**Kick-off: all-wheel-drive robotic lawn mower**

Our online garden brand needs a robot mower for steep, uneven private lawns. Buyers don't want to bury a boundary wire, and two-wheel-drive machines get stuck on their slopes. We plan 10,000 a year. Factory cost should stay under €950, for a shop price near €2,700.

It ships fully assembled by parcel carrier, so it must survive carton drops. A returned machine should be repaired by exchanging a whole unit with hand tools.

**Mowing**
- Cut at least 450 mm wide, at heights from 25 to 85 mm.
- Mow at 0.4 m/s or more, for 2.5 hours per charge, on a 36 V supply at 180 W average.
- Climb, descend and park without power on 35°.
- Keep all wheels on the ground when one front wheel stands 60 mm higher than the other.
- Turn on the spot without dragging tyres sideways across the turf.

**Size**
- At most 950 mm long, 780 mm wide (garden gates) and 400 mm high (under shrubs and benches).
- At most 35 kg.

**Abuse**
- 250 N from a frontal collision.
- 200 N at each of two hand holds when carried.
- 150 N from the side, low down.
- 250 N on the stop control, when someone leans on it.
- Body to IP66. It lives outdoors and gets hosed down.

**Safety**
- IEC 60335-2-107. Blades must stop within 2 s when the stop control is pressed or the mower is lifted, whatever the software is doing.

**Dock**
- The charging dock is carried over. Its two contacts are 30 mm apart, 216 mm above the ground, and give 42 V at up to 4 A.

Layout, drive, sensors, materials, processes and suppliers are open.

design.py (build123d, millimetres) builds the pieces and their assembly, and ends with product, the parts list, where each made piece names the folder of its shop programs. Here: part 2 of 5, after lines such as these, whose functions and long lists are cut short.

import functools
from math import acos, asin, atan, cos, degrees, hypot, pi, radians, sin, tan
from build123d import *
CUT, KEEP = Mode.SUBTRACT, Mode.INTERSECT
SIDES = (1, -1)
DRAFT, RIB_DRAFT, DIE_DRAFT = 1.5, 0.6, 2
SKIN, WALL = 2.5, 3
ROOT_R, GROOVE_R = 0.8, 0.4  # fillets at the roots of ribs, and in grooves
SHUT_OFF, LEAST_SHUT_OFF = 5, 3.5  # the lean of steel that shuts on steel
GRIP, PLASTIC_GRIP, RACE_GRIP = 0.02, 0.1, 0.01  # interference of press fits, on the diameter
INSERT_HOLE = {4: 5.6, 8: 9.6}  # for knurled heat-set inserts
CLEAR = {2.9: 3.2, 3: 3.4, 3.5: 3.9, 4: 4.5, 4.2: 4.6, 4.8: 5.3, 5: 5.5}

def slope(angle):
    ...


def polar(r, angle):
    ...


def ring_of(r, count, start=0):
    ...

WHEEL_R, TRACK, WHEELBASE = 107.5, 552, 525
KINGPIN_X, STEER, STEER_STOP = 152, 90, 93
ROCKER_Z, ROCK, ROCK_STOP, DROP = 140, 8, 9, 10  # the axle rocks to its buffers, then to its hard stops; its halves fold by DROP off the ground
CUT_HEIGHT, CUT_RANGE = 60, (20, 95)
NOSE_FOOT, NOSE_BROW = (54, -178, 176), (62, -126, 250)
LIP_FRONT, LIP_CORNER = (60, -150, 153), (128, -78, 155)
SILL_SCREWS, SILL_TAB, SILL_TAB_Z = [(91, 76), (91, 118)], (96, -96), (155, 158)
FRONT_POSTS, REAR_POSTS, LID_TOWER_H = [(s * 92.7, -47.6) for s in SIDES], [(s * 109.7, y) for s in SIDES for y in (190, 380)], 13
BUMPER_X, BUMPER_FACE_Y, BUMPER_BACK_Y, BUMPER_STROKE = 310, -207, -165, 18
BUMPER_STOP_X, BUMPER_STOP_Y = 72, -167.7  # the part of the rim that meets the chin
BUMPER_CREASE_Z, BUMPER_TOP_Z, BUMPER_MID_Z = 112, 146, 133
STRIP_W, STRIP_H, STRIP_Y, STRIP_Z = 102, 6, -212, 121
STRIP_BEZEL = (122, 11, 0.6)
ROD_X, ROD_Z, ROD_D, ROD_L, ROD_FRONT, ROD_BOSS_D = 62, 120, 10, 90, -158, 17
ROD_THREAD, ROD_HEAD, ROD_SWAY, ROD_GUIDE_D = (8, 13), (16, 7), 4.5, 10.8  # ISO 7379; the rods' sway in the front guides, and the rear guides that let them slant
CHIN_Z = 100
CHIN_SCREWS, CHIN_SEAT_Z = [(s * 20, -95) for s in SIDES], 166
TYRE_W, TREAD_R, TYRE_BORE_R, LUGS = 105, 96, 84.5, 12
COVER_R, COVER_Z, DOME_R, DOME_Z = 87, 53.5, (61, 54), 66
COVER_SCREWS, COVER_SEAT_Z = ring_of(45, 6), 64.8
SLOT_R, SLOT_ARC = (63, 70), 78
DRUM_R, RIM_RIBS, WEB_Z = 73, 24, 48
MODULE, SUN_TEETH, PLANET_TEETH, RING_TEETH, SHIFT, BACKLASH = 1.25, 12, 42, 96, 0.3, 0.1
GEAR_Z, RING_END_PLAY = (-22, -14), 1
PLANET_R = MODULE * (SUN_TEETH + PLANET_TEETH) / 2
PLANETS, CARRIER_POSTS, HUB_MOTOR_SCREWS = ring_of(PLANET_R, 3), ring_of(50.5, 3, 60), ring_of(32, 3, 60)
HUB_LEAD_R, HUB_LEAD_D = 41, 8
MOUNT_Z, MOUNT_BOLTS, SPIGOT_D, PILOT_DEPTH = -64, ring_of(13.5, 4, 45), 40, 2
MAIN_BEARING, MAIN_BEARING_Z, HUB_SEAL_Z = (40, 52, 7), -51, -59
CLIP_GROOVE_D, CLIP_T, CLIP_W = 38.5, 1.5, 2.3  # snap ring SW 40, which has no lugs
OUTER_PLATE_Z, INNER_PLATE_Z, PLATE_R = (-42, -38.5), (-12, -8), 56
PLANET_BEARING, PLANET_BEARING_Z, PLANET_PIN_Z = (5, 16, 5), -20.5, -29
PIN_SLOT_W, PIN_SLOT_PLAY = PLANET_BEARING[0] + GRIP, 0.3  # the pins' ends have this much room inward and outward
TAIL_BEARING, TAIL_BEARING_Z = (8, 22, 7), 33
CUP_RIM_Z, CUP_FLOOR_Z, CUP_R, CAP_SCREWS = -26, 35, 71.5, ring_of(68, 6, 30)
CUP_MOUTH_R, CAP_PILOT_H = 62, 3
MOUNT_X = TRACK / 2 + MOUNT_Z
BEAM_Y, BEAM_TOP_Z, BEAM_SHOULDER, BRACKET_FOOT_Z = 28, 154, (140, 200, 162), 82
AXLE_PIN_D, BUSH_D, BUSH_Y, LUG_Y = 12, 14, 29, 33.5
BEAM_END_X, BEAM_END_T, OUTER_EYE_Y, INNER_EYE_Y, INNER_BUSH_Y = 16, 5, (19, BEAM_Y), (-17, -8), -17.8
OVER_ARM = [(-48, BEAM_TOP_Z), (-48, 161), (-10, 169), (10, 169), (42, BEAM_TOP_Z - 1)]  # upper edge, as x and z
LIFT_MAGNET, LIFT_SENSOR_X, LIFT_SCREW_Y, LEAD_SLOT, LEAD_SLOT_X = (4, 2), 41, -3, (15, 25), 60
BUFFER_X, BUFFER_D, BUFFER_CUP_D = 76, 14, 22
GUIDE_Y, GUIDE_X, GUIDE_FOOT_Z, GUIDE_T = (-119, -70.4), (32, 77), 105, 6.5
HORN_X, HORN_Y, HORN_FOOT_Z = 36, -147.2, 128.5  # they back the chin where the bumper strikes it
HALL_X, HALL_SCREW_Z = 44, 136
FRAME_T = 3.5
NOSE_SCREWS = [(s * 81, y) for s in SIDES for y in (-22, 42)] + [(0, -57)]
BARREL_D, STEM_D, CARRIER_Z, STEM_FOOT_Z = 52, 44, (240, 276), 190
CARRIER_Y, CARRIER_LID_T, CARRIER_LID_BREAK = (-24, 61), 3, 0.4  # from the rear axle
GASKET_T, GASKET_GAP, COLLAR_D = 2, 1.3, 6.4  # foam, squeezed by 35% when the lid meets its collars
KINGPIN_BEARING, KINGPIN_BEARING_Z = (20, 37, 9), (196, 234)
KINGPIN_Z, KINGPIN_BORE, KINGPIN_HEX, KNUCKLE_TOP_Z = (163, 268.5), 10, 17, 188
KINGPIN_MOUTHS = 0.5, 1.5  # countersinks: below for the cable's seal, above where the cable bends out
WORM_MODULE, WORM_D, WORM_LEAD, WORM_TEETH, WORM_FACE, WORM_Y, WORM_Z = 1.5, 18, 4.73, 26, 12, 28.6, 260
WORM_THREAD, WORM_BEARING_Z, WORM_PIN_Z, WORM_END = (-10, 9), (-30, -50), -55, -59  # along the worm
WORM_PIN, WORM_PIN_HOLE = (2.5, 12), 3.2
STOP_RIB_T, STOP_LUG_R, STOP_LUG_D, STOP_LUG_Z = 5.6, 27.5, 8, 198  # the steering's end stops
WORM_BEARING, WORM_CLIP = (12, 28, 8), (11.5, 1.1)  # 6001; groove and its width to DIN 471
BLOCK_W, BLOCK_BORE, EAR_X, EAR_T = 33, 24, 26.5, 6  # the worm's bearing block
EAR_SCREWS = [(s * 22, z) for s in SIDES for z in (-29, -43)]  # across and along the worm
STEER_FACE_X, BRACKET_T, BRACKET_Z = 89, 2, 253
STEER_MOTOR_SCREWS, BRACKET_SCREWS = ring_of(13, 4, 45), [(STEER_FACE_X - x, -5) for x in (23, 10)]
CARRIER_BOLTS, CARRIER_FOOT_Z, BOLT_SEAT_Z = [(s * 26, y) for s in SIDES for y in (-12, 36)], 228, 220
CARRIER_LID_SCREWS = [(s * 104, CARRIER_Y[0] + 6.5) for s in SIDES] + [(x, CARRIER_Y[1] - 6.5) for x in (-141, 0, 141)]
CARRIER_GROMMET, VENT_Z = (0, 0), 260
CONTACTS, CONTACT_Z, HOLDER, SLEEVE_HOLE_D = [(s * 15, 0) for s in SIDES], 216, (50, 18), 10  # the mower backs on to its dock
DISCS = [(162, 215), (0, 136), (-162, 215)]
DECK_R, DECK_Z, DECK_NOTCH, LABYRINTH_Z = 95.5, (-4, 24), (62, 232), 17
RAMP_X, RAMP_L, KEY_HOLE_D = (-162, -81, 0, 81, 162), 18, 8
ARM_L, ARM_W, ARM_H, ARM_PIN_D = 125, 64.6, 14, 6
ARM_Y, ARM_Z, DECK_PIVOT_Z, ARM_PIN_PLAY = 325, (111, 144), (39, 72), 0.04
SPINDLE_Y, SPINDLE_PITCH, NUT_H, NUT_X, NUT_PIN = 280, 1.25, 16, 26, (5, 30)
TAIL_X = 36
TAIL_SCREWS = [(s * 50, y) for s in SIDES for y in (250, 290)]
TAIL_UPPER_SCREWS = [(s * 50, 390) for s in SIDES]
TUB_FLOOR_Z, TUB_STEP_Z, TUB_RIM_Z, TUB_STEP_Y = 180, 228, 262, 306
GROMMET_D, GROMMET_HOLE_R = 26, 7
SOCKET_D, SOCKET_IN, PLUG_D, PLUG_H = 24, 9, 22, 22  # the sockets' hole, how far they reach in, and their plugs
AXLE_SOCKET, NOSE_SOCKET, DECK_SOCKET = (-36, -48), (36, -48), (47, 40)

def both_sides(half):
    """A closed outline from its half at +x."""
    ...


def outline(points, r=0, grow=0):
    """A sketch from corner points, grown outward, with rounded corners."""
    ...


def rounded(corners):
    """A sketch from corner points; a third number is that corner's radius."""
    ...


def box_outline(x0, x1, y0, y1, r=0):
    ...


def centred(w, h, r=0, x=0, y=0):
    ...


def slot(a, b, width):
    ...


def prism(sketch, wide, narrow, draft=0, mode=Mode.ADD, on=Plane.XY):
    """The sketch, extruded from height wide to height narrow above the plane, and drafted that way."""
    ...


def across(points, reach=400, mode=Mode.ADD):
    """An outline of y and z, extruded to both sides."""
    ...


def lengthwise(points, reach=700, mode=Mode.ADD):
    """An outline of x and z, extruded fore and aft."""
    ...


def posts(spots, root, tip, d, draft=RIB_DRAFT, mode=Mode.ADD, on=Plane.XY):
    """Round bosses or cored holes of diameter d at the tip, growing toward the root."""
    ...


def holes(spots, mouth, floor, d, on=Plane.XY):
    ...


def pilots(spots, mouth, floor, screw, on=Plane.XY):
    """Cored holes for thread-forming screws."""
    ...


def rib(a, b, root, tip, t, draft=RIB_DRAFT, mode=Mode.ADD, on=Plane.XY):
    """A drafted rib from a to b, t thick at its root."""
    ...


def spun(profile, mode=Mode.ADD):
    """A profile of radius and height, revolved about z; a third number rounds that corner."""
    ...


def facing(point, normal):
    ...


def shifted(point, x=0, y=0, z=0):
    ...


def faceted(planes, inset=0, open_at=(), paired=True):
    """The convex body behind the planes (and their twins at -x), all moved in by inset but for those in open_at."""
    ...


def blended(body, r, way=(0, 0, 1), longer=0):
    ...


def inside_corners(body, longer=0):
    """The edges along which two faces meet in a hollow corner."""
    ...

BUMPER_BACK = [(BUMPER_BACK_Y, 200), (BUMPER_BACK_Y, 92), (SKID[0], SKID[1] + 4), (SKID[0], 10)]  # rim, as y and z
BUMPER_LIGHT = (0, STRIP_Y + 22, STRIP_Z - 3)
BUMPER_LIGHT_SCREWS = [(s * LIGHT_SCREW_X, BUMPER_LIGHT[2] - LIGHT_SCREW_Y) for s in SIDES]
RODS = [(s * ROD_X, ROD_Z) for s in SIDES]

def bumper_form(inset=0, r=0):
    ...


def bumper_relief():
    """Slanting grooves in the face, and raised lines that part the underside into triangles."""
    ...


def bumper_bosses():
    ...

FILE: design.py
def behind_bumper():
    """What lies behind the bumper's rim, which is set back in front of the chin."""
    with BuildPart() as behind:
        across(BUMPER_BACK + [(-60, BUMPER_BACK[-1][1]), (-60, BUMPER_BACK[0][1])])
        prism(centred(2 * BUMPER_STOP_X, 120, y=BUMPER_MID_Z + 52), -BUMPER_BACK_Y, -BUMPER_STOP_Y, 10, on=Plane.XZ)
    return behind.part


def make_bumper():
    grooves, lines = bumper_relief()
    bosses, behind = bumper_bosses(), behind_bumper()
    with BuildPart() as bumper:
        add([bumper_form(), lines])
        add([bumper_form(WALL, WALL / 2), grooves, behind], mode=CUT)
        add(bosses)
        fillet([e for e in inside_corners(bumper.part, 25) if abs(abs(e.center().X) - ROD_X) < 2], 0.5)
        holes(RODS, -ROD_FRONT, -ROD_FRONT + 15, INSERT_HOLE[ROD_THREAD[0]], Plane.XZ)
        posts(RODS, -ROD_FRONT + 15, -STRIP_Y - 5, 8, mode=CUT, on=Plane.XZ)
        pilots(BUMPER_LIGHT_SCREWS, -BUMPER_LIGHT[1], -BUMPER_LIGHT[1] + 9, 2.9, Plane.XZ)
        prism(centred(*STRIP_BEZEL[:2], 5, y=STRIP_Z + 0.5), -STRIP_Y, -STRIP_Y - STRIP_BEZEL[2], 20, CUT, Plane.XZ)
        prism(centred(STRIP_W + 0.4, STRIP_H + 0.4, 3, y=STRIP_Z), -STRIP_Y + 1, -STRIP_Y - 4, mode=CUT, on=Plane.XZ)
    return bumper.part


def make_bumper_lens():
    with BuildPart() as lens:
        prism(centred(STRIP_W + 4, STRIP_H + 2, 3), -1.2, 0)
        prism(centred(STRIP_W, STRIP_H, 2.8), 0, WALL)
        prism(centred(STRIP_W - 3, STRIP_H - 3, 1.3), -1.2, WALL - 1.5, 1, CUT)
    return lens.part


CHIN_BACK_Y, CHIN_TOP = -42, LIP_FRONT[2] - 1


@functools.cache
def chin_form(inset=0):
    top = [facing((0, 0, 190), (0, 0, 1))]
    bowl = [facing((0, LIP_FRONT[1] - 1, CHIN_TOP), (0, -1, -0.08)), facing(shifted(LIP_FRONT, x=-1), (0.73, -0.68, -0.06)),
            facing(shifted(LIP_CORNER, x=-2), (1, 0, -0.2)), facing((0, 0, CHIN_Z), (0, 0, -1))]
    jaw = [facing((0, NOSE_FOOT[1] + 1, NOSE_FOOT[2]), (0, -1, -0.06)), facing((NOSE_FOOT[0] - 1, 0, NOSE_FOOT[2]), (1, 0, -0.03)), facing((0, NOSE_FOOT[1] + 2, 156), (0, -0.7, -1))]
    with BuildPart() as form:
        add(faceted(bowl, inset, top + [facing((0, CHIN_BACK_Y, CHIN_TOP), (0, 1, -0.03))]))
        add(faceted(jaw, inset, top + [facing((0, LIP_FRONT[1] + 3 + 2 * inset, 0), (0, 1, 0))]))
    return form.part


CHIN_RIM = [(-190, NOSE_FOOT[2] - 0.5), (LIP_FRONT[1] - 4, NOSE_FOOT[2] - 0.5), (LIP_FRONT[1] - 2, CHIN_TOP), (-30, CHIN_TOP)]  # as y and z


def chin_windows():
    """Ways for the bumper's two bosses, with room to sway, and for the lead of its light."""
    return [centred(ROD_BOSS_D + 18, ROD_BOSS_D + 4, 10, x, z) for x, z in RODS] + [centred(16, 10, 4, 0, ROD_Z)]


def make_chin():
    with BuildPart() as chin:
        add(chin_form())
        add(chin_form(SKIN), mode=CUT)
        across(CHIN_RIM + [(-30, 200), (-190, 200)], mode=CUT)
        posts(CHIN_SCREWS, CHIN_Z + 1, CHIN_SEAT_Z, 13.5, 1)
        fillet(inside_corners(chin.part, 15), SKIN / 2)
        posts(CHIN_SCREWS, CHIN_Z, CHIN_SEAT_Z - SKIN, 9, 1, CUT)
        holes(CHIN_SCREWS, CHIN_SEAT_Z, CHIN_Z, CLEAR[4])
        for window in chin_windows():
            prism(window, 160, 122, 1, CUT, Plane.XZ)
        for x, y in FRONT_POSTS:  # a driver reaches the shell's screws through these
            prism(slot((x, y), (x, CHIN_BACK_Y + 5), 10), CHIN_Z - 1, CHIN_Z + 4, mode=CUT)
    return chin.part


# Wheels and their geared hub motors
def gear_outline(module, teeth, shift, thinned, root, tip, phase=0):
    """Involute teeth of 20 degrees from the root to the tip radius, one of them at the angle phase."""
    pitch, pressure = module * teeth / 2, radians(20)
    base = pitch * cos(pressure)
    involute = lambda a: tan(a) - a
    half = lambda r: degrees((module * (pi / 2 + 2 * shift * tan(pressure)) - thinned) / (2 * pitch) + involute(pressure) - involute(acos(min(base / r, 1))))
    low = max(root, base)
    radii, edges = (low, low + 0.45 * (tip - low), tip), []
    for k in range(teeth):
        middle, step = phase + k * 360 / teeth, 360 / teeth
        up, down = ([polar(r, middle + s * half(r)) for r in radii] for s in (-1, 1))
        start, end = polar(root, middle - half(root)), polar(root, middle + half(root))
        edges += [Edge.make_three_point_arc(*up), Edge.make_line(up[2], down[2]), Edge.make_three_point_arc(*down[::-1]), Edge.make_line(end, polar(root, middle + step - half(root)))]
        if root < base:
            edges += [Edge.make_line(start, up[0]), Edge.make_line(down[0], end)]
    return Face(Wire(edges))


def around(shape, count, start=0):
    return [shape.rotate(Axis.Z, start + k * 360 / count) for k in range(count)]


def tyre_lug(side):
    """A bar from the tyre's middle to its edge, with a swept heel there; the outer ones are chamfered."""
    edge = side * TYRE_W / 2
    common = [facing((WHEEL_R, 0, 0), (1, 0, 0)), facing((TREAD_R - 4, 0, 0), (-1, 0, 0)), facing((TREAD_R, 0, edge), (1.05 if side > 0 else 0.3, 0, side)), facing((0, 0, edge), (0, 0, side))]
    flanks = [facing((WHEEL_R, s * 3, 0), (0.25, s, 0)) for s in SIDES]
    bar = faceted(common + flanks + [facing((WHEEL_R, 0, -side * 7), (0.3, 0, -side))], paired=False)
    heel = faceted(common + [flanks[1].offset(-0.5), facing((WHEEL_R, 3, side * 28), (0.25, 1, -side * 0.75)), facing((WHEEL_R, 13, 0), (0.25, 1, 0))], paired=False)
    return bar + heel


def make_tyre():
    half, seat = TYRE_W / 2, COVER_R + 0.3
    with BuildPart() as sipes:
        for side in SIDES:
            for angle, length in ((11.5, 16), (15.5, 28), (19.5, 16), (23.5, 28)):
                with Locations(Rot(0, 0, angle + 15 * (side > 0)) * Pos(TREAD_R, 0, side * half)):
                    Box(4, 1.8, 2 * length)
    with BuildPart() as tyre:
        spun([(seat, -half), (TREAD_R, -half), (TREAD_R, half), (seat, half), (seat, half - 3), (TYRE_BORE_R, half - 3), (TYRE_BORE_R, 3 - half), (seat, 3 - half)])
        with PolarLocations(seat - 2.05, RIM_RIBS):
            Box(4, 3.8, TYRE_W, mode=CUT)
        add(around(sipes.part, LUGS), mode=CUT)
        add(around(tyre_lug(1), LUGS, 15) + around(tyre_lug(-1), LUGS))
    return tyre.part


def rim_room():
    return [(0, -TYRE_W / 2), (DRUM_R, -TYRE_W / 2), (DRUM_R - 1.1, WEB_Z, WALL / 2), (0, WEB_Z)]


def make_rim():
    foot = -TYRE_W / 2
    with BuildPart() as fin:
        rib((DRUM_R - 1, 0), (COVER_R + 0.2, 0), foot + 2, WEB_Z + 0.5, 3.7, 0.55)
    with BuildPart() as rim:
        spun([(0, foot), (COVER_R, foot), (COVER_R - 0.1, foot + 3), (DRUM_R + 2.5, foot + 3), (DRUM_R + 1.4, WEB_Z + WALL, 2), (0, WEB_Z + WALL)])
        add(around(fin.part, RIM_RIBS))
        fillet(inside_corners(rim.part, 5), SKIN / 2)
        spun(rim_room(), CUT)
        holes([(0, 0)], WEB_Z, WEB_Z + WALL, 28.3)
        holes(COVER_SCREWS, WEB_Z, WEB_Z + WALL, CLEAR[4])
    return rim.part


def sector(radii, middle, arc):
    with BuildSketch(mode=Mode.PRIVATE) as sketch:
        Circle(radii[1])
        Circle(radii[0], mode=CUT)
        add(outline([(0, 0), polar(200, middle - arc / 2), polar(200, middle + arc / 2)]), mode=KEEP)
    return sketch.sketch


def cover_room():
    return [(0, TYRE_W / 2 - 3), (COVER_R - 2.4, TYRE_W / 2 - 3), (COVER_R - 2.5, COVER_Z - SKIN, ROOT_R), (DOME_R[0] - 1.6, COVER_Z - SKIN, SKIN), (DOME_R[1] - 1.6, DOME_Z - SKIN, SKIN / 2), (0, DOME_Z - SKIN)]


def make_wheel_cover():
    foot = TYRE_W / 2 - 3
    with BuildPart() as cover:
        spun([(0, foot), (COVER_R, foot), (COVER_R - 0.1, COVER_Z - 1), (COVER_R - 1, COVER_Z), (DOME_R[0], COVER_Z, SKIN / 2), (DOME_R[1], DOME_Z), (36, DOME_Z), (34, DOME_Z - 0.6), (0, DOME_Z - 0.6)])
        fillet(cover.edges().filter_by(GeomType.CIRCLE).group_by(Axis.Z)[-1].sort_by(SortBy.RADIUS)[-1], 3)
        spun(cover_room(), CUT)
        posts(COVER_SCREWS, DOME_Z - 1, WEB_Z + WALL, 9.6)
        fillet(inside_corners(cover.part).filter_by_position(Axis.Z, 0, DOME_Z - 1), ROOT_R)
        for middle in (0, 120, 240):
            prism(sector((DOME_R[0] - 1.5, COVER_R - 3), middle + 60, 120 - SLOT_ARC - 4), COVER_Z - 0.5, COVER_Z + 1.4)
            prism(sector(SLOT_R, middle, SLOT_ARC), COVER_Z, foot, mode=CUT)
            prism(sector((76, 80), middle, SLOT_ARC + 3), COVER_Z, COVER_Z - 0.9, mode=CUT)
        holes(ring_of(73, 3, 60), COVER_Z + 2, COVER_Z + 0.4, 3.5)
        holes(COVER_SCREWS, DOME_Z, COVER_SEAT_Z, 10.5)
        posts(COVER_SCREWS, WEB_Z, COVER_SEAT_Z, CLEAR[4], mode=CUT)
    return cover.part


def ring_spaces(z):
    """The ring gear's tooth spaces at the height z; they widen toward the mouth by the mould's draft."""
    r, draft = MODULE * RING_TEETH / 2, (GEAR_Z[1] - z) * slope(RIB_DRAFT)
    return gear_outline(MODULE, RING_TEETH, -SHIFT, -BACKLASH - 2 * draft, r - 1.3 + draft, r + MODULE * (1.25 - SHIFT) + draft, 180 / RING_TEETH).moved(Pos(0, 0, z))


def make_hub_cup():
    seat, top, r = (TAIL_BEARING[1] - PLASTIC_GRIP) / 2, TAIL_BEARING_Z + TAIL_BEARING[2], WALL / 2
    with BuildPart() as cup:
        spun([(CUP_MOUTH_R, CUP_RIM_Z), (CUP_R, CUP_RIM_Z), (CUP_R, CUP_RIM_Z + 1.6), (CUP_R - 0.1, CUP_RIM_Z + 3), (64.6, CUP_RIM_Z + 3, r), (64.3, GEAR_Z[1] + 2), (61, GEAR_Z[1] + 5, r), (60.2, CUP_FLOOR_Z + WALL, r + WALL),
              (14.2, CUP_FLOOR_Z + WALL), (14, WEB_Z + 2), (13, WEB_Z + WALL), (11.2, WEB_Z + WALL), (10.9, top + 4, r), (0, top + 4), (0, top + 1.5), (seat - 2, top + 1.5, ROOT_R), (seat - 2, top),
              (seat, top), (seat, TAIL_BEARING_Z), (seat + 0.6, TAIL_BEARING_Z - 0.6), (14, TAIL_BEARING_Z - 0.6), (14.1, CUP_FLOOR_Z, r), (57.2, CUP_FLOOR_Z, r), (58, GEAR_Z[1]), (58, GEAR_Z[0]), (CUP_MOUTH_R - 0.1, GEAR_Z[0], GROOVE_R)])
        posts(COVER_SCREWS, CUP_FLOOR_Z + 2, WEB_Z, 10.5)
        for angle in range(0, 360, 60):
            rib(polar(13, angle), polar(54, angle), CUP_FLOOR_Z + 2, WEB_Z - 1, 2.2)
        fillet([e for e in inside_corners(cup.part) if CUP_FLOOR_Z < e.bounding_box().min.Z < top], ROOT_R)
        loft([ring_spaces(GEAR_Z[0]), ring_spaces(GEAR_Z[1] + RING_END_PLAY)], ruled=True, mode=CUT)
        posts(CAP_SCREWS, CUP_RIM_Z + 1, CUP_RIM_Z + 13, 6.2)
        for angle in range(30, 360, 60):
            rib(polar(63, angle), polar(68, angle), CUP_RIM_Z + 1, CUP_RIM_Z + 13, 5)
        pilots(CAP_SCREWS, CUP_RIM_Z, CUP_RIM_Z + 11, 2.9)
        holes(COVER_SCREWS, WEB_Z, CUP_FLOOR_Z + WALL, INSERT_HOLE[4])
    return cup.part


CAP_FLANGE_Z = CUP_RIM_Z - 4


def make_hub_cap():
    """Its tapered pilot centres the cup, and with it the ring gear, on the main bearing."""
    seat, inner, pilot, r = (MAIN_BEARING[1] - PLASTIC_GRIP) / 2, MAIN_BEARING_Z + MAIN_BEARING[2], CUP_RIM_Z + CAP_PILOT_H, WALL / 2
    with BuildPart() as cap:
        spun([(seat + 0.5, HUB_SEAL_Z - 0.5), (29.2, HUB_SEAL_Z - 0.5), (29.5, -52, r), (56, -48, r + WALL), (60.7, -44, r + WALL), (61, CAP_FLANGE_Z, r), (CUP_R - 0.1, CAP_FLANGE_Z), (CUP_R, CUP_RIM_Z),
              (64.8, CUP_RIM_Z), (64.7, CUP_RIM_Z - 1.5, GROOVE_R), (CUP_MOUTH_R, CUP_RIM_Z - 1.5, GROOVE_R), (CUP_MOUTH_R - 0.1, pilot - 0.5), (CUP_MOUTH_R - 0.6, pilot), (59.5, pilot), (58.2, CUP_RIM_Z),
              (57.8, -42.6, r), (54.8, -45.1, r), (29.5, -49, r), (29.3, inner), (seat + 0.5, inner), (seat, inner - 0.5), (seat, MAIN_BEARING_Z), (seat - 1.5, MAIN_BEARING_Z), (seat - 1.5, HUB_SEAL_Z + 5), (seat, HUB_SEAL_Z + 5), (seat, HUB_SEAL_Z)])
        holes(CAP_SCREWS, CAP_FLANGE_Z, CUP_RIM_Z, CLEAR[2.9])
    return cap.part


SHOULDER_Z = MAIN_BEARING_Z + MAIN_BEARING[2]
SPIGOT_FLOOR_Z, MOUNT_BOSS_Z, MOUNT_HOLE_L = MOUNT_Z + 4, MOUNT_Z + 17, 13


def spigot_profile():
    """The turned part of the outer carrier, from its end face to the bearing's shoulder, as radius and height."""
    r, clip = (SPIGOT_D + GRIP) / 2, MAIN_BEARING_Z - CLIP_T - 0.1
    return [(r - 1, MOUNT_Z), (r, MOUNT_Z + 1), (r, clip), (CLIP_GROOVE_D / 2, clip), (CLIP_GROOVE_D / 2, MAIN_BEARING_Z), (r, MAIN_BEARING_Z), (r, SHOULDER_Z), (r + 1.5, SHOULDER_Z)]


def outer_carrier_body(spigot):
    back, front = OUTER_PLATE_Z
    with BuildPart() as carrier:
        spun([(5, spigot[0][1]), *spigot, (SPIGOT_D / 2 + 1.6, back), (PLATE_R, back), (PLATE_R - 0.2, back + 10), (PLATE_R - 3, back + 10), (PLATE_R - 3.3, front),
              (18, front), (16.5, front - 1.5), (15.6, SPIGOT_FLOOR_Z), (5.2, SPIGOT_FLOOR_Z)])
        posts(MOUNT_BOLTS, SPIGOT_FLOOR_Z - 1, MOUNT_BOSS_Z, 9.4, DIE_DRAFT)
        posts(MOUNT_BOLTS, spigot[0][1], MOUNT_Z + 11, 3, 2.5, CUT)
        posts(PLANETS, front - 1, GEAR_Z[0] - 1, 10, DIE_DRAFT)
        posts(PLANETS, GEAR_Z[0] - 1, PLANET_BEARING_Z, 7.8, DIE_DRAFT)
        for angle in (0, 120, 240):  # ribs that keep the planets from walking off their bearings
            rib(polar(35, angle - 15), polar(35, angle + 15), front - 1, GEAR_Z[0] - 0.5, 3.6, DIE_DRAFT)
        posts(CARRIER_POSTS, front - 1, INNER_PLATE_Z[0], 8.4, DIE_DRAFT)
        posts(PLANETS, back, back + 8, 4.5, 3, CUT)
        posts(PLANETS, PLANET_BEARING_Z, PLANET_PIN_Z - 0.5, 3.2, 2.5, CUT)
        posts(CARRIER_POSTS, back, back + 16, 3.5, 3, CUT)
        posts(CARRIER_POSTS, INNER_PLATE_Z[0], INNER_PLATE_Z[0] - 8, 2.4, 2.5, CUT)
    return carrier.part


def make_outer_carrier():
    body = outer_carrier_body(spigot_profile())
    with BuildPart() as carrier:
        add(body)
        holes(PLANETS, PLANET_BEARING_Z, PLANET_PIN_Z - 1.5, PLANET_BEARING[0] - GRIP)
        holes(CARRIER_POSTS, INNER_PLATE_Z[0], INNER_PLATE_Z[0] - 11, 4)
        holes(MOUNT_BOLTS, MOUNT_Z, MOUNT_Z + MOUNT_HOLE_L, 5)
    return carrier.part


def make_inner_carrier():
    """Three radial slots centre it on the planets' pins, and back these against the drive."""
    gears, motor = INNER_PLATE_Z
    with BuildPart() as carrier:
        posts([(0, 0)], motor, gears, 2 * PLATE_R - 0.3, DIE_DRAFT)
        posts(PLANETS, gears + 1, PLANET_BEARING_Z + PLANET_BEARING[2], 7.8, DIE_DRAFT)
        with BuildSketch(Plane.XY.offset(motor)), PolarLocations(PLANET_R, len(PLANETS)):
            SlotCenterToCenter(2 * PIN_SLOT_PLAY, PIN_SLOT_W)
        extrude(amount=GEAR_Z[0] - motor, mode=CUT)
        posts([(0, 0)], motor, gears, 20.2, 3, CUT)
        posts([(-HUB_LEAD_R, 0)], motor, gears, HUB_LEAD_D, 3, CUT)
        posts(CARRIER_POSTS + HUB_MOTOR_SCREWS, motor, gears, CLEAR[4], 3, CUT)
    return carrier.part


def d_bore(d, flat):
    with BuildSketch(mode=Mode.PRIVATE) as sketch:
        Circle(d / 2)
        add(box_outline(flat - d / 2, d, -d, d), mode=CUT)
    return sketch.sketch


def make_sun_gear():
    r = MODULE * SUN_TEETH / 2
    with BuildPart() as sun:
        prism(gear_outline(MODULE, SUN_TEETH, SHIFT, BACKLASH, r - MODULE * (1.25 - SHIFT), r + MODULE * (0.95 + SHIFT)), GEAR_Z[0] - 1, GEAR_Z[1] + 1)
        prism(d_bore(8.04, 7.04), GEAR_Z[0] - 1, GEAR_Z[1] + 1, mode=CUT)
    return sun.part


def make_planet_gear():
    r, (low, high), seat = MODULE * PLANET_TEETH / 2, GEAR_Z, (PLANET_BEARING[1] - PLASTIC_GRIP) / 2
    with BuildPart() as planet:
        prism(gear_outline(MODULE, PLANET_TEETH, -SHIFT, BACKLASH, r - MODULE * (1.25 + SHIFT), r + MODULE * (1 - SHIFT), 180 / PLANET_TEETH), low, high)
        spun([(seat + 2.6, high), (seat + 2.8, low + 2.8), (r - 4.8, low + 2.8), (r - 4.6, high)], CUT)
        spun([(0, low), (seat - 1.5, low), (seat - 1.5, PLANET_BEARING_Z), (seat, PLANET_BEARING_Z), (seat, high - 0.6), (seat + 0.6, high), (0, high)], CUT)
    return planet.part


# Front axle
def hub_seat(face_x):
    """The pilot, bolt holes and cable hole that take a hub motor, in a wall that looks along x."""
    on = Plane((face_x, 0, WHEEL_R), x_dir=(0, 1, 0), z_dir=(face_x, 0, 0))
    posts([(0, 0)], PILOT_DEPTH, 0, SPIGOT_D + 0.2, 4, CUT, on)
    posts(MOUNT_BOLTS, 0, -7, CLEAR[5], 2, CUT, on)
    posts([(0, 0)], 0, -7, 10.4, 2, CUT, on)


HUB_WALL = 6
BEAM_HEM = [(150, 124), (192, BRACKET_FOOT_Z)]  # as x and z
GATE_PAD_X, GATE_PAD_Y = (22, 48), 29.6


def hub_wall(face_x, inset):
    """The end wall of a bracket: square outside, where a slide forms it."""
    return facing((face_x - HUB_WALL, 0, WHEEL_R), (1, 0, 0.012)) if inset else facing((face_x + PILOT_DEPTH, 0, 0), (1, 0, 0))


@functools.cache
def beam_form(inset=0):
    lean, floor = slope(DIE_DRAFT), facing((0, 0, BRACKET_FOOT_Z - inset), (0, 0, -1))
    sides = [facing((0, s * BEAM_Y, 126), (0, s, lean)) for s in SIDES]
    x0, x1, top = BEAM_SHOULDER
    drop = facing((x1, 0, top), (1, 0, 0.5))
    bar = faceted(sides + [facing((0, 0, BEAM_TOP_Z), (0, 0, 1)), drop], inset, [floor, hub_wall(MOUNT_X, inset)])
    shoulder = faceted(sides + [facing((0, 0, top), (0, 0, 1)), drop, facing((x0, 0, BEAM_TOP_Z), (-0.5, 0, 1))], inset, [facing((0, 0, BEAM_TOP_Z - 2 - inset), (0, 0, -1))], paired=False)
    with BuildPart() as form:
        add([bar, shoulder, shoulder.mirror(Plane.YZ)])
    return form.part


BEAM_FOOT_Z = BEAM_HEM[0][1]
EYE_REACH = (BEAM_END_X + 0.05 - (ROCKER_Z - BEAM_FOOT_Z) * sin(radians(DROP))) / cos(radians(DROP))  # the eyes' lower corners end the drop, on the other half's end wall
OVER_ARM_Y, OVER_PAD_X = sum(INNER_EYE_Y) / 2, -34
BEAM_UNDERSIDE = [(-60, BEAM_TOP_Z), (OVER_PAD_X, BEAM_TOP_Z), (OVER_PAD_X + 1, BEAM_TOP_Z + 1), (-EYE_REACH - (BEAM_TOP_Z + 1 - BEAM_FOOT_Z) * slope(LEAST_SHUT_OFF), BEAM_TOP_Z + 1), (-EYE_REACH, BEAM_FOOT_Z), *BEAM_HEM]  # as x and z
BUSH_SEATS = [(BUSH_Y, OUTER_EYE_Y[1] - 2), (INNER_BUSH_Y, INNER_EYE_Y[0] + 1)]  # y of the face and of the root

def beam_room():
    """The hollow of one half, with a notch in its end wall for the leads."""
    with BuildPart() as room:
        add(beam_form(WALL))
        split(bisect_by=facing((BEAM_END_X + BEAM_END_T, 0, BEAM_FOOT_Z), (1, 0, -slope(1))), keep=Keep.TOP)
        prism(centred(16, 14, x=BEAM_END_X + 3), BEAM_FOOT_Z - 1, BEAM_FOOT_Z + 8, LEAST_SHUT_OFF)
    return room.part


def lead_slot(grow=0):
    return centred(LEAD_SLOT[0] + 2 * grow, LEAD_SLOT[1] + 2 * grow, 6 + grow, x=LEAD_SLOT_X)


def beam_eyes():
    """The two eyes of one half. The inner one runs on as an arm, which lies on the other half while the wheels carry the mower."""
    with BuildPart() as arm:
        prism(box_outline(-60, 60, *INNER_EYE_Y), BEAM_FOOT_Z, OVER_ARM[2][1], 1)
        lengthwise(OVER_ARM + [(BEAM_END_X + 2, BEAM_TOP_Z - 1), (BEAM_END_X + 2, BEAM_FOOT_Z)] + BEAM_UNDERSIDE[4:0:-1], mode=KEEP)
    with BuildPart() as eyes:
        add(arm.part)
        prism(box_outline(-EYE_REACH, BEAM_END_X + 2, *OUTER_EYE_Y), BEAM_FOOT_Z, BEAM_TOP_Z, DIE_DRAFT)
        for face, root in BUSH_SEATS:
            posts([(0, ROCKER_Z)], -root, -face, 21, 5, on=Plane.XZ)
    return eyes.part


def axle_beam_casting():
    """One half of the front axle."""
    room, eyes, (magnet_d, magnet_h) = beam_room(), beam_eyes(), LIFT_MAGNET
    with BuildPart() as beam:
        add(beam_form())
        split(bisect_by=facing((BEAM_END_X, 0, BEAM_FOOT_Z), (1, 0, -slope(DIE_DRAFT))), keep=Keep.TOP)
        add(room, mode=CUT)
        lengthwise([(0, BEAM_FOOT_Z), *BEAM_HEM, (BEAM_HEM[-1][0], 70), (0, 70)], mode=CUT)
        add(eyes)
        hub_seat(MOUNT_X)
        prism(box_outline(*GATE_PAD_X, BEAM_Y - 2, GATE_PAD_Y), BEAM_FOOT_Z, BEAM_FOOT_Z + 2.8)
        for x in (76, 140):
            rib((x, 2 - BEAM_Y), (x, BEAM_Y - 2), BEAM_TOP_Z - 2, 132, 3.6, DIE_DRAFT)
        posts([(LIFT_SENSOR_X, LIFT_SCREW_Y)], BEAM_TOP_Z - 1, BEAM_TOP_Z + 3, 8, DIE_DRAFT)
        posts([(-LIFT_SENSOR_X, OVER_ARM_Y)], BEAM_TOP_Z, BEAM_TOP_Z + magnet_h, magnet_d + 0.1, 1, CUT)
        prism(lead_slot(0.2), BEAM_TOP_Z, BEAM_TOP_Z - 4, 3, CUT)
        for (face, root), eye in zip(BUSH_SEATS, (OUTER_EYE_Y[0], INNER_EYE_Y[1])):
            posts([(0, ROCKER_Z)], -face, -eye, BUSH_D - 2, DIE_DRAFT, CUT, Plane.XZ)
    return beam.part


def make_axle_beam():
    casting = axle_beam_casting()
    with BuildPart() as beam:
        add(casting)
        holes([(0, ROCKER_Z)], -40, 40, BUSH_D, Plane.XZ)
        holes([(LIFT_SENSOR_X, LIFT_SCREW_Y)], BEAM_TOP_Z - WALL, BEAM_TOP_Z + 3, 3)
    return beam.part


FRAME_Z = TUB_FLOOR_Z - FRAME_T
SILL_TABS = [(s * SILL_TAB[0], SILL_TAB[1]) for s in SIDES]


def over_beam(x, angle):
    """How high the top of the axle stands at x, when it has rocked so far."""
    return ROCKER_Z + x * slope(angle) + (BEAM_TOP_Z - ROCKER_Z) / cos(radians(angle))


def nose_frame_plan(grow=0):
    return outline(both_sides([(44, -149), (54, -124), (80, -124), (104, -104), (104, -86), (79, -66), (79, -56), (90, -34), (90, 52)]), 5, grow)


def guide_slots():
    """The rods sway in them, so that a bumper struck at one end turns about the other rod's head and cannot jam."""
    return [slot((x - ROD_SWAY, z), (x + ROD_SWAY, z), ROD_D + 0.5) for x, z in RODS]


def nose_frame_casting():
    with BuildPart() as frame:
        prism(nose_frame_plan(), TUB_FLOOR_Z, FRAME_Z, 3)
        for s in SIDES:
            for y in GUIDE_Y:
                rib((s * GUIDE_X[0], y), (s * GUIDE_X[1], y), FRAME_Z + 0.01, GUIDE_FOOT_Z, GUIDE_T, 1)
            rib((s * 73.5, GUIDE_Y[0]), (s * 73.5, GUIDE_Y[1]), FRAME_Z + 0.01, 135, 4.4, 1.5)
            rib((s * HORN_X, HORN_Y), (s * HORN_X, GUIDE_Y[1]), FRAME_Z + 0.01, HORN_FOOT_Z, 5.2, 1)
            rib((s * 68, GUIDE_Y[1]), (s * 68, -BEAM_Y - 6), FRAME_Z + 0.01, 164, 3.5, DIE_DRAFT)
            rib((-17, s * LUG_Y), (17, s * LUG_Y), FRAME_Z + 0.01, ROCKER_Z - 12, 7, 1)
            for x in (-13.5, 13.5):
                rib((x, s * LUG_Y), (x, s * (LUG_Y + 15)), FRAME_Z + 0.01, 152, 3.6, 1.5)
        for spots, seat in ((CHIN_SCREWS, CHIN_SEAT_Z), (SILL_TABS, SILL_TAB_Z[1])):
            posts(spots, FRAME_Z + 1, seat, 8.4, DIE_DRAFT)
            posts(spots, seat, seat + 8, 2.4, 2.5, CUT)
        posts(SILL_TABS, TUB_FLOOR_Z, FRAME_Z - 5, 3.6, 3, CUT)
        buffers, stop = [(s * BUFFER_X, 0) for s in SIDES], over_beam(BUFFER_X + BUFFER_CUP_D / 2, ROCK_STOP)
        posts(buffers, FRAME_Z + 1, stop, BUFFER_CUP_D, DIE_DRAFT)  # the cups round the buffers are the axle's hard stops
        posts(buffers, stop, FRAME_Z, BUFFER_D + 2, DIE_DRAFT, CUT)
        posts([AXLE_SOCKET, NOSE_SOCKET], TUB_FLOOR_Z, FRAME_Z, SOCKET_D + 8, 3, CUT)
        prism(slot(DECK_SOCKET, (DECK_SOCKET[0], 80), SOCKET_D + 8), FRAME_Z, TUB_FLOOR_Z, 3, CUT)
        posts(NOSE_SCREWS, TUB_FLOOR_Z, FRAME_Z, CLEAR[4.8], 3, CUT)
        for way in guide_slots():
            prism(way, 3 - GUIDE_Y[0], -3 - GUIDE_Y[0], 1, CUT, Plane.XZ)
    return frame.part


def make_nose_frame():
    casting = nose_frame_casting()
    with BuildPart() as frame:
        add(casting)
        holes(CHIN_SCREWS, CHIN_SEAT_Z, TUB_FLOOR_Z, 4)
        holes(SILL_TABS, SILL_TAB_Z[1], SILL_TAB_Z[1] + 10.5, 4)
        holes([(0, ROCKER_Z)], -45, 45, AXLE_PIN_D, Plane.XZ)
        holes(RODS, 80, 60, ROD_GUIDE_D, Plane.XZ)
        holes([(s * HALL_X, HALL_SCREW_Z) for s in SIDES], 80, 60, 3, Plane.XZ)
    return frame.part


# Tail frame, rear carrier and steering; the carrier counts y from the rear axle
TAIL_BELLY = [(333, 98), (352, 135), (385, 175), (500, 205), (WHEELBASE + 51, 205)]  # as y and z
TAIL_EDGE = [(238, TUB_FLOOR_Z), (TUB_STEP_Y + 1, TUB_FLOOR_Z), (TUB_STEP_Y + 4, TUB_STEP_Z), (455, TUB_STEP_Z), (490, CARRIER_Z[0] - 1), (562, CARRIER_Z[0] - 1), (570, CARRIER_FOOT_Z - 1), (600, CARRIER_FOOT_Z - 1)]
TAIL_JAW = [(239, 166), (262, 104), (300, 98), (327, 98)]
TAIL_BOLTS = [(x, WHEELBASE + y) for x, y in CARRIER_BOLTS]
TAIL_LEAN, TAIL_RIB_T = 0.04, 8
TAIL_FACE = Plane((0, TAIL_BELLY[-1][0] + TAIL_LEAN * (CONTACT_Z - TAIL_BELLY[-1][1]), CONTACT_Z), x_dir=(1, 0, 0), z_dir=(0, 1, -TAIL_LEAN))


def arm_angle(height):
    return degrees(asin((height + DECK_PIVOT_Z[0] - ARM_Z[0]) / ARM_L))


def nut_height(height):
    """Where the pins of the lift nut stand at that cutting height; the upper arm lies loose on them."""
    return ARM_Z[1] + (ARM_Y - SPINDLE_Y) * slope(arm_angle(height)) - (ARM_H + NUT_PIN[0]) / 2 / cos(radians(arm_angle(height)))


@functools.cache
def tail_form(inset=0):
    walls = [facing((TAIL_X, 0, TAIL_BELLY[0][1]), (1, 0, -slope(1))), TAIL_FACE]
    with BuildPart() as form:
        prism(outline([(200, 60), (TAIL_BELLY[0][0] - 19, 60)] + TAIL_BELLY[1:-1] + [(640, TAIL_BELLY[-1][1]), (640, 280), (200, 280)], grow=-inset), -60, 60, on=Plane.YZ)
        add(faceted(walls, inset), mode=KEEP)
    return form.part


def nut_slot(side):
    """The way of one pin of the lift nut; its upper end stops the lift."""
    pin = NUT_PIN[0] / 2
    way = outline([(SPINDLE_Y + y, z) for y, z in both_sides([(pin + 0.9, 90), (pin + 0.1, nut_height(CUT_RANGE[1]) + pin)])])
    return prism(way, side * (TAIL_X - FRAME_T), side * 100, -DIE_DRAFT, Mode.PRIVATE, Plane.YZ)


def tail_frame_casting():
    slots = [nut_slot(s) for s in SIDES]
    with BuildPart() as frame:
        add(tail_form())
        for level, (y0, y1) in ((TUB_FLOOR_Z, (240, 300)), (TUB_STEP_Z, (372, 406))):
            prism(box_outline(-59, 59, y0, y1, 6), level, level - FRAME_T, 1)
            for s in SIDES:
                rib((s * TAIL_X, (y0 + y1) / 2 - 11), (s * 56, (y0 + y1) / 2 - 11), level - 1, level - 13, 3.4, DIE_DRAFT)
        add(tail_form(FRAME_T), mode=CUT)
        across(TAIL_EDGE + [(600, 300), (190, 300), (190, 50), (340, 50), (340, 98)] + TAIL_JAW[::-1], mode=CUT)
        belly = TAIL_BELLY[-1][1]
        posts(TAIL_BOLTS, belly + 2, CARRIER_FOOT_Z, 14, 1.5)
        for x, y in TAIL_BOLTS:
            rib((x, y), (x * 1.4, y), belly + 2, CARRIER_FOOT_Z, 9.6, 1.5)
        rib((0, TAIL_BELLY[-1][0] - TAIL_RIB_T), (0, TAIL_BELLY[-1][0] - 1), belly + 2, CONTACT_Z + 6, 9.6, 1.5)
        posts(TAIL_BOLTS, belly, BOLT_SEAT_Z, 9.4, DIE_DRAFT, CUT)
        add(slots, mode=CUT)
    return frame.part


def make_tail_frame():
    casting = tail_frame_casting()
    with BuildPart() as frame:
        add(casting)
        holes(TAIL_BOLTS, CARRIER_FOOT_Z, BOLT_SEAT_Z, CLEAR[5])
        holes(TAIL_SCREWS, TUB_FLOOR_Z, FRAME_Z, CLEAR[4.8])
        holes(TAIL_UPPER_SCREWS, TUB_STEP_Z, TUB_STEP_Z - FRAME_T, CLEAR[4.8])
        holes([(ARM_Y, z) for z in ARM_Z], -50, 50, ARM_PIN_D, Plane.YZ)
        holes(CONTACTS, 0, -FRAME_T - 0.5, SLEEVE_HOLE_D, TAIL_FACE)
        holes([(0, 0)], 0, -TAIL_RIB_T - 1, 4, TAIL_FACE)
    return frame.part


CONTACT = [(0, -12), (2, -12), (2.5, -11), (2.5, 0), (5.5, 0), (5.5, 1.5), (4.5, 2.2), (0, 2.2)]  # as radius and height


def make_charging_contact():
    with BuildPart() as contact:
        spun(CONTACT)
    return contact.part


def make_contact_holder():
    """Its sleeves lead the contacts through the tail frame's wall."""
    with BuildPart() as holder:
        prism(centred(*HOLDER, 6), 0, WALL, DRAFT)
        posts(CONTACTS, 0, -5, SLEEVE_HOLE_D - 0.4)
        holes(CONTACTS, WALL, -5, 2 * CONTACT[2][0] - PLASTIC_GRIP / 2)
        holes([(0, 0)], WALL, 0, CLEAR[4])
    return holder.part


KINGPINS = [(s * KINGPIN_X, 0) for s in SIDES]


def carrier_plan(grow=0):
    with BuildSketch(mode=Mode.PRIVATE) as plan:
        add(outline(both_sides([(KINGPIN_X, CARRIER_Y[0]), (KINGPIN_X + 14, 0), (KINGPIN_X + 14, 42), (KINGPIN_X - 2, CARRIER_Y[1])]), 6 + grow, grow))
        with Locations(*KINGPINS):
            Circle(BARREL_D / 2 + grow)
    return plan.sketch


BOTH_BRACKET_SCREWS, VENTS = [(s * x, y) for s in SIDES for x, y in BRACKET_SCREWS], [(x, VENT_Z) for x, _ in KINGPINS]
BLOCK_SCREWS, BLOCK_SEAT_Z, LID_Z = [(s * (KINGPIN_X + z), WORM_Y + y) for s in SIDES for y, z in EAR_SCREWS], WORM_Z - EAR_T / 2, CARRIER_Z[1] + GASKET_GAP
LOWER_SEAT_Z, UPPER_SEAT_Z = KINGPIN_BEARING_Z[0] + KINGPIN_BEARING[2], KINGPIN_BEARING_Z[1]


def rear_carrier_casting():
    (floor, rim), core = CARRIER_Z, KINGPIN_BEARING[1] - 1.6
    with BuildPart() as carrier:
        prism(carrier_plan(), rim, floor, DRAFT)
        posts(KINGPINS, floor + 1, STEM_FOOT_Z, STEM_D - 1, 1)
        for s in SIDES:  # the knuckles' lugs meet these ribs
            rib((s * (KINGPIN_X - STEM_D / 2 + 2), 0), (s * (KINGPIN_X - STOP_LUG_R - 4), 0), floor + 1, STEM_FOOT_Z, STOP_RIB_T + 2 * (floor + 1 - STEM_FOOT_Z) * slope(1), 1)
        posts(VENTS, 22, BARREL_D / 2 + 1, 14, 5, on=Plane.XZ)
        prism(carrier_plan(-WALL), rim, floor + WALL, DRAFT, CUT)
        posts(CARRIER_LID_SCREWS, floor + 1, rim, 8.4, 1)
        for x, y in CARRIER_LID_SCREWS:
            rib((x, y), (x, CARRIER_Y[0] + 1.6 if y < 0 else CARRIER_Y[1] - 1.6), floor + 1, rim, 8.6, 1)
        posts(CARRIER_LID_SCREWS, rim, LID_Z, COLLAR_D, DIE_DRAFT)
        posts(BOTH_BRACKET_SCREWS, floor + 1, BRACKET_Z, 8, DIE_DRAFT)
        posts(BLOCK_SCREWS, floor + 1, BLOCK_SEAT_Z, 8, DIE_DRAFT)
        for a, b in zip(BLOCK_SCREWS[::2], BLOCK_SCREWS[1::2]):
            rib(a, b, floor + 1, BLOCK_SEAT_Z, 4.5, DIE_DRAFT)
        posts(CARRIER_BOLTS, floor + 1, CARRIER_FOOT_Z, 10, DIE_DRAFT)
        posts(CARRIER_BOLTS, CARRIER_FOOT_Z, CARRIER_FOOT_Z + 10, 3, 2.5, CUT)
        posts(CARRIER_LID_SCREWS, LID_Z, LID_Z - 10, 2.3, 2.5, CUT)
        posts(KINGPINS, UPPER_SEAT_Z, LOWER_SEAT_Z, 33, 1.2, CUT)
        posts(KINGPINS, floor + WALL, UPPER_SEAT_Z + 0.4, core + 0.4, 2, CUT)
        posts(KINGPINS, UPPER_SEAT_Z + 0.4, UPPER_SEAT_Z, 34.2, 1.2, CUT)
        posts(KINGPINS, STEM_FOOT_Z, LOWER_SEAT_Z - 0.4, core + 0.2, 1.8, CUT)
        posts(KINGPINS, LOWER_SEAT_Z, LOWER_SEAT_Z - 0.4, 33, 0, CUT)
        posts([CARRIER_GROMMET], floor + WALL, floor, GROMMET_D, 3, CUT)
    return carrier.part


def make_rear_carrier():
    casting, floor, seat = rear_carrier_casting(), CARRIER_Z[0], KINGPIN_BEARING[1] - GRIP
    with BuildPart() as carrier:
        add(casting)
        holes(KINGPINS, floor + WALL, UPPER_SEAT_Z, seat)
        holes(KINGPINS, STEM_FOOT_Z, LOWER_SEAT_Z, seat)
        holes(VENTS, 30, 20, 6, Plane.XZ)
        holes(CARRIER_LID_SCREWS, LID_Z, LID_Z - 12, 4)
        holes(BLOCK_SCREWS, BLOCK_SEAT_Z, BLOCK_SEAT_Z - 9, 4)
        holes(CARRIER_BOLTS, CARRIER_FOOT_Z, CARRIER_FOOT_Z + 11, 5)
        holes(BOTH_BRACKET_SCREWS, BRACKET_Z, BRACKET_Z - 10.5, 4)
    return carrier.part


def carrier_lid_blank():
    with BuildPart() as blank:
        prism(carrier_plan(), 0, CARRIER_LID_T)
        holes(CARRIER_LID_SCREWS, 0, CARRIER_LID_T, CLEAR[4])
    return blank.part


def make_carrier_lid():
    blank = carrier_lid_blank()
    with BuildPart() as lid:
        add(blank)
        chamfer([edge for face in lid.faces().filter_by(Plane.XY) for edge in face.outer_wire().edges()], CARRIER_LID_BREAK)
    return lid.part


def gasket_window():
    with BuildSketch(mode=Mode.PRIVATE) as window:
        add(carrier_plan(-3.5))
        with Locations(*CARRIER_LID_SCREWS):
            Circle(7, mode=CUT)
    return window.sketch


def make_carrier_gasket():
    with BuildPart() as gasket:
        prism(carrier_plan(), 0, GASKET_T)
        prism(gasket_window(), 0, GASKET_T, mode=CUT)
        holes(CARRIER_LID_SCREWS, 0, GASKET_T, COLLAR_D + 0.2)
    return gasket.part


WHEEL_SEAT_Z, WHEEL_TOP_Z = KINGPIN_BEARING_Z[1] + KINGPIN_BEARING[2], WORM_Z + WORM_FACE / 2
HEX_Z, KINGPIN_COLLAR_D, KINGPIN_CLIP = WORM_Z - WORM_FACE / 2, 24, (16, 15.2, 1.1)  # shaft, groove and its width to DIN 471


def make_kingpin():
    (foot, top), r, bore = KINGPIN_Z, (KINGPIN_BEARING[0] + RACE_GRIP) / 2, KINGPIN_BORE / 2
    collar, end, groove, width = KINGPIN_COLLAR_D / 2, KINGPIN_CLIP[0] / 2, KINGPIN_CLIP[1] / 2, KINGPIN_CLIP[2]
    lead, flare = KINGPIN_MOUTHS
    with BuildPart() as pin:
        spun([(bore, foot + lead), (bore + lead, foot), (r - 0.6, foot), (r + GRIP, foot + 1.5), (r + GRIP, KNUCKLE_TOP_Z), (collar, KNUCKLE_TOP_Z), (collar, KINGPIN_BEARING_Z[0]), (r, KINGPIN_BEARING_Z[0]),
              (r, HEX_Z - 1), (r - 0.2, HEX_Z - 0.5), (r - 0.2, WHEEL_TOP_Z), (groove, WHEEL_TOP_Z), (groove, WHEEL_TOP_Z + width), (end, WHEEL_TOP_Z + width), (end, top - 0.4), (end - 0.4, top), (bore + flare, top), (bore, top - flare)])
        with BuildSketch(Plane.XY.offset(HEX_Z)):
            Circle(r + 1)
            RegularPolygon(KINGPIN_HEX / 2 - 0.03, 6, major_radius=False, mode=CUT)
        extrude(amount=WORM_FACE, mode=CUT)
    return pin.part


WORM_HELIX = degrees(atan(WORM_LEAD / (pi * WORM_D)))
WORM_WHEEL_R, WORM_BACKLASH, WHEEL_HUB_D, WHEEL_BORE = WORM_MODULE * WORM_TEETH / 2 / cos(radians(WORM_HELIX)), 0.12, 24, KINGPIN_BEARING[0] + 0.1


def make_worm_wheel():
    """Hobbed radially by its maker, so that its throat wraps the worm."""
    r, root = WORM_WHEEL_R, WORM_WHEEL_R - 1.25 * WORM_MODULE
    with BuildPart() as throat:
        with Locations((0, 0, WORM_Z)):
            Torus(WORM_Y, WORM_Y - r - WORM_MODULE)
    with BuildPart() as roots:
        posts([(0, 0)], HEX_Z, WHEEL_TOP_Z, 2 * r, 0)
        with Locations((0, 0, WORM_Z)):
            Torus(WORM_Y, WORM_Y - root - 0.1, mode=CUT)
    twist = degrees(WORM_FACE * slope(WORM_HELIX) / r)
    teeth = gear_outline(2 * r / WORM_TEETH, WORM_TEETH, 0, WORM_BACKLASH, root, r + 1.4 * WORM_MODULE, -twist / 2).moved(Pos(0, 0, HEX_Z))
    with BuildPart() as wheel:
        add(Solid.extrude_linear_with_rotation(teeth, (0, 0, HEX_Z), (0, 0, WORM_FACE), twist))
        add(throat.part, mode=CUT)
        add(roots.part)
        spun([(0, WHEEL_SEAT_Z), (WHEEL_HUB_D / 2, WHEEL_SEAT_Z), (WHEEL_HUB_D / 2, HEX_Z), (0, HEX_Z)])
        holes([(0, 0)], WHEEL_SEAT_Z, HEX_Z, WHEEL_BORE)
        with BuildSketch(Plane.XY.offset(HEX_Z)):
            RegularPolygon(KINGPIN_HEX / 2, 6, major_radius=False)
        extrude(amount=WORM_FACE, mode=CUT)
    return wheel.part


WORM_TIP, WORM_ROOT, WORM_ROOT_W = WORM_D / 2 + WORM_MODULE, WORM_D / 2 - 1.25 * WORM_MODULE, 0.7 * WORM_MODULE
WORM_BORE, WORM_BORE_L, WORM_NECK, WORM_SEAT = 6.8, 13, 7, (WORM_BEARING[0] + RACE_GRIP) / 2
BLOCK_Z = (WORM_BEARING_Z[1], WORM_BEARING_Z[0] + WORM_BEARING[2])


def make_worm():
    """Its shoulder and a circlip give the thrust to the two bearings. The motor's shaft floats in its bore, and turns it by a cross pin."""
    (start, end), (clip, shoulder), (groove, width) = WORM_THREAD, BLOCK_Z, WORM_CLIP
    flare = (WORM_TIP + 0.2 - WORM_ROOT) * slope(20)
    section = outline([(WORM_ROOT, -WORM_ROOT_W / 2), (WORM_TIP + 0.2, -WORM_ROOT_W / 2 - flare), (WORM_TIP + 0.2, WORM_ROOT_W / 2 + flare), (WORM_ROOT, WORM_ROOT_W / 2)])
    turn = Solid.sweep(Plane.XZ * section.face(), Wire([Edge.make_helix(WORM_LEAD, WORM_LEAD, WORM_D / 2)]), is_frenet=True)
    with BuildPart() as worm:
        spun([(0, WORM_END), (WORM_SEAT - 0.5, WORM_END), (WORM_SEAT, WORM_END + 0.5), (WORM_SEAT, clip - width), (groove / 2, clip - width), (groove / 2, clip), (WORM_SEAT, clip), (WORM_SEAT, shoulder),
              (WORM_NECK, shoulder), (WORM_NECK, start), (WORM_TIP, start), (WORM_TIP, end), (0, end)])
        for k in range(-3, 3):
            add(turn.moved(Pos(0, 0, (k - 0.5) * WORM_LEAD)), mode=CUT)
        holes([(0, 0)], WORM_END, WORM_END + WORM_BORE_L, WORM_BORE)
        holes([(0, WORM_PIN_Z)], -WORM_TIP, WORM_TIP, WORM_PIN_HOLE, Plane.YZ)
    return worm.part


def block_section():
    side, flat = BLOCK_W / 2, 7
    return both_sides([(flat, -side), (side, -flat), (side, -EAR_T / 2), (EAR_X, -EAR_T / 2), (EAR_X, EAR_T / 2), (side, EAR_T / 2), (side, flat), (flat, side)])


def make_bearing_block():
    """The play of its four screws sets the worm's backlash."""
    with BuildPart() as bearing_block:
        prism(outline(block_section()), *BLOCK_Z)
        holes([(0, 0)], *BLOCK_Z, BLOCK_BORE)
        for z in WORM_BEARING_Z:
            holes([(0, 0)], z, z + WORM_BEARING[2], WORM_BEARING[1] - GRIP)
        holes(EAR_SCREWS, -EAR_T, EAR_T, CLEAR[4], Plane.XZ)
    return bearing_block.part


BRACKET_Y = (-15, 6, 10, WORM_Y + 16)  # front edge, end of the foot, and the motor's plate
BRACKET_BEND = (STEER_FACE_X - BRACKET_T, BRACKET_Z + 2 * BRACKET_T)  # centre of the bend, as x and z
BRACKET_FOOT = [(BRACKET_BEND[0], BRACKET_Y[1]), (STEER_FACE_X - 29, BRACKET_Y[1], 3), (STEER_FACE_X - 29, BRACKET_Y[0], 3), (BRACKET_BEND[0], BRACKET_Y[0])]
BRACKET_WEB = [(BRACKET_Y[0], BRACKET_BEND[1]), (BRACKET_Y[0], 269, 3), (BRACKET_Y[2], 269, 2), (BRACKET_Y[2], WORM_Z + 16, 3), (BRACKET_Y[3], WORM_Z + 16, 3), (BRACKET_Y[3], WORM_Z - 16, 3),
               (BRACKET_Y[2], WORM_Z - 16, 3), (BRACKET_Y[2], 260, 1.5), (BRACKET_Y[1], 260, 1.5), (BRACKET_Y[1], BRACKET_BEND[1])]  # as y and z
BRACKET_HOLES = [(WORM_Y, WORM_Z, 16.2)] + [(WORM_Y + y, WORM_Z + z, CLEAR[3]) for y, z in STEER_MOTOR_SCREWS]


def make_left_motor_bracket():
    x, t = STEER_FACE_X, BRACKET_T
    with BuildPart() as bracket:
        with BuildSketch(Plane.XZ.offset(-BRACKET_Y[1])):
            with Locations(BRACKET_BEND):
                Circle(2 * t)
                Circle(t, mode=CUT)
                Rectangle(2 * t, 2 * t, align=(Align.MIN, Align.MAX), mode=KEEP)
        extrude(amount=BRACKET_Y[1] - BRACKET_Y[0])
        prism(rounded(BRACKET_FOOT), BRACKET_Z, BRACKET_Z + t)
        prism(rounded(BRACKET_WEB), x, x + t, on=Plane.YZ)
        for y, z, d in BRACKET_HOLES:
            holes([(y, z)], x, x + t, d, Plane.YZ)
        holes(BRACKET_SCREWS, BRACKET_Z, BRACKET_Z + t, CLEAR[4])
    return bracket.part


def make_right_motor_bracket():
    with BuildPart() as bracket:
        add(make_left_motor_bracket().mirror(Plane.YZ))
    return bracket.part


KNUCKLE_X = MOUNT_X - KINGPIN_X
KNUCKLE_HEM = [(-40, 158), (8, 150), (40, BRACKET_FOOT_Z)]  # as x and z
STOP_LUG_ANGLE = 180 - STEER_STOP - degrees(asin(((STOP_RIB_T + STOP_LUG_D) / 2 + (STOP_LUG_Z - STEM_FOOT_Z) * slope(1)) / STOP_LUG_R))


@functools.cache
def knuckle_form(inset=0):
    lean = slope(DIE_DRAFT)
    planes = [facing((0, 0, KNUCKLE_TOP_Z), (0, 0, 1)), facing((22, 0, KNUCKLE_TOP_Z), (1, 0, 0.9)), facing((-23, 0, KNUCKLE_TOP_Z), (-1, 0, lean))]
    for s in SIDES:
        planes += [facing((0, s * 27, BRACKET_FOOT_Z), (0, s, lean)), facing((-23, s * 10, KNUCKLE_TOP_Z), (-1, s, 1.5 * lean))]
    body = faceted(planes, inset, [facing((0, 0, BRACKET_FOOT_Z - inset), (0, 0, -1)), hub_wall(KNUCKLE_X, inset)], paired=False)
    return body if inset else blended(body, 3)


def make_knuckle():
    with BuildPart() as knuckle:
        add(knuckle_form())
        posts([polar(STOP_LUG_R, s * STOP_LUG_ANGLE) for s in SIDES], 135, STOP_LUG_Z, STOP_LUG_D, 1)
        add(knuckle_form(FRAME_T), mode=CUT)
        lengthwise(KNUCKLE_HEM + [(KNUCKLE_HEM[-1][0], 70), (KNUCKLE_HEM[0][0], 70)], mode=CUT)
        posts([(0, 0)], KNUCKLE_TOP_Z - 1, KINGPIN_Z[0], 30, DIE_DRAFT)
        for end in ((0, 22), (0, -22), (24, 0)):
            rib((0, 0), end, KNUCKLE_TOP_Z - 3, KINGPIN_Z[0] + 2, 4, DIE_DRAFT)
        holes([(0, 0)], KNUCKLE_TOP_Z, KINGPIN_Z[0], KINGPIN_BEARING[0])
        hub_seat(KNUCKLE_X)
    return knuckle.part


# Deck, discs and lift
DECK_PIVOT_Y = ARM_Y - ARM_L * cos(radians(arm_angle(CUT_HEIGHT)))


@functools.cache
def deck_form(inset=0):
    (x, y), (_, y_mid) = DISCS[:2]
    with BuildSketch(mode=Mode.PRIVATE) as plan:
        for s in SIDES:
            SlotCenterPoint((s * x / 2, (y + y_mid) / 2), (s * x, y), 2 * (DECK_R - inset))
        add(box_outline(-DECK_NOTCH[0] - inset, DECK_NOTCH[0] + inset, DECK_NOTCH[1] - inset, 400, 12 + inset), mode=CUT)
        fillet([plan.vertices().sort_by_distance((s * DECK_NOTCH[0], 280, 0))[0] for s in SIDES], 2 * SKIN - inset)
    with BuildPart() as form:
        prism(plan.sketch, DECK_Z[0], DECK_Z[1] - inset, DRAFT)
        fillet(form.edges().group_by(Axis.Z)[-1], 1.5 * SKIN - inset)
    return form.part


def deck_front(x):
    """Where the skirt's front stands."""
    (side_x, side_y), (_, middle_y) = DISCS[:2]
    rise = (side_y - middle_y) / side_x
    return middle_y + abs(x) * rise - DECK_R * (hypot(1, rise) if x else 1)


def under_ramp(x):
    """What lies under the slope of a ramp, as y and z."""
    foot = deck_front(x) - 2.5
    return [(foot, DECK_Z[0]), (foot - RAMP_L, DECK_Z[0] + RAMP_L), (foot - RAMP_L, DECK_Z[0])]


def deck_ramps():
    """Ribs on the skirt's front that lift the deck over roots."""
    with BuildPart() as ramps:
        for x in RAMP_X:
            rib((x, deck_front(x) - RAMP_L), (x, deck_front(x) + 3), DECK_Z[0], DECK_Z[1] - 4, 3.4)
            prism(outline(under_ramp(x)), x - 2, x + 2, mode=CUT, on=Plane.YZ)
    return ramps.part


DECK_KEY_HOLES = [(x, y + DECK_R) for x, y in DISCS]  # through these a key reaches the hubs' set screws
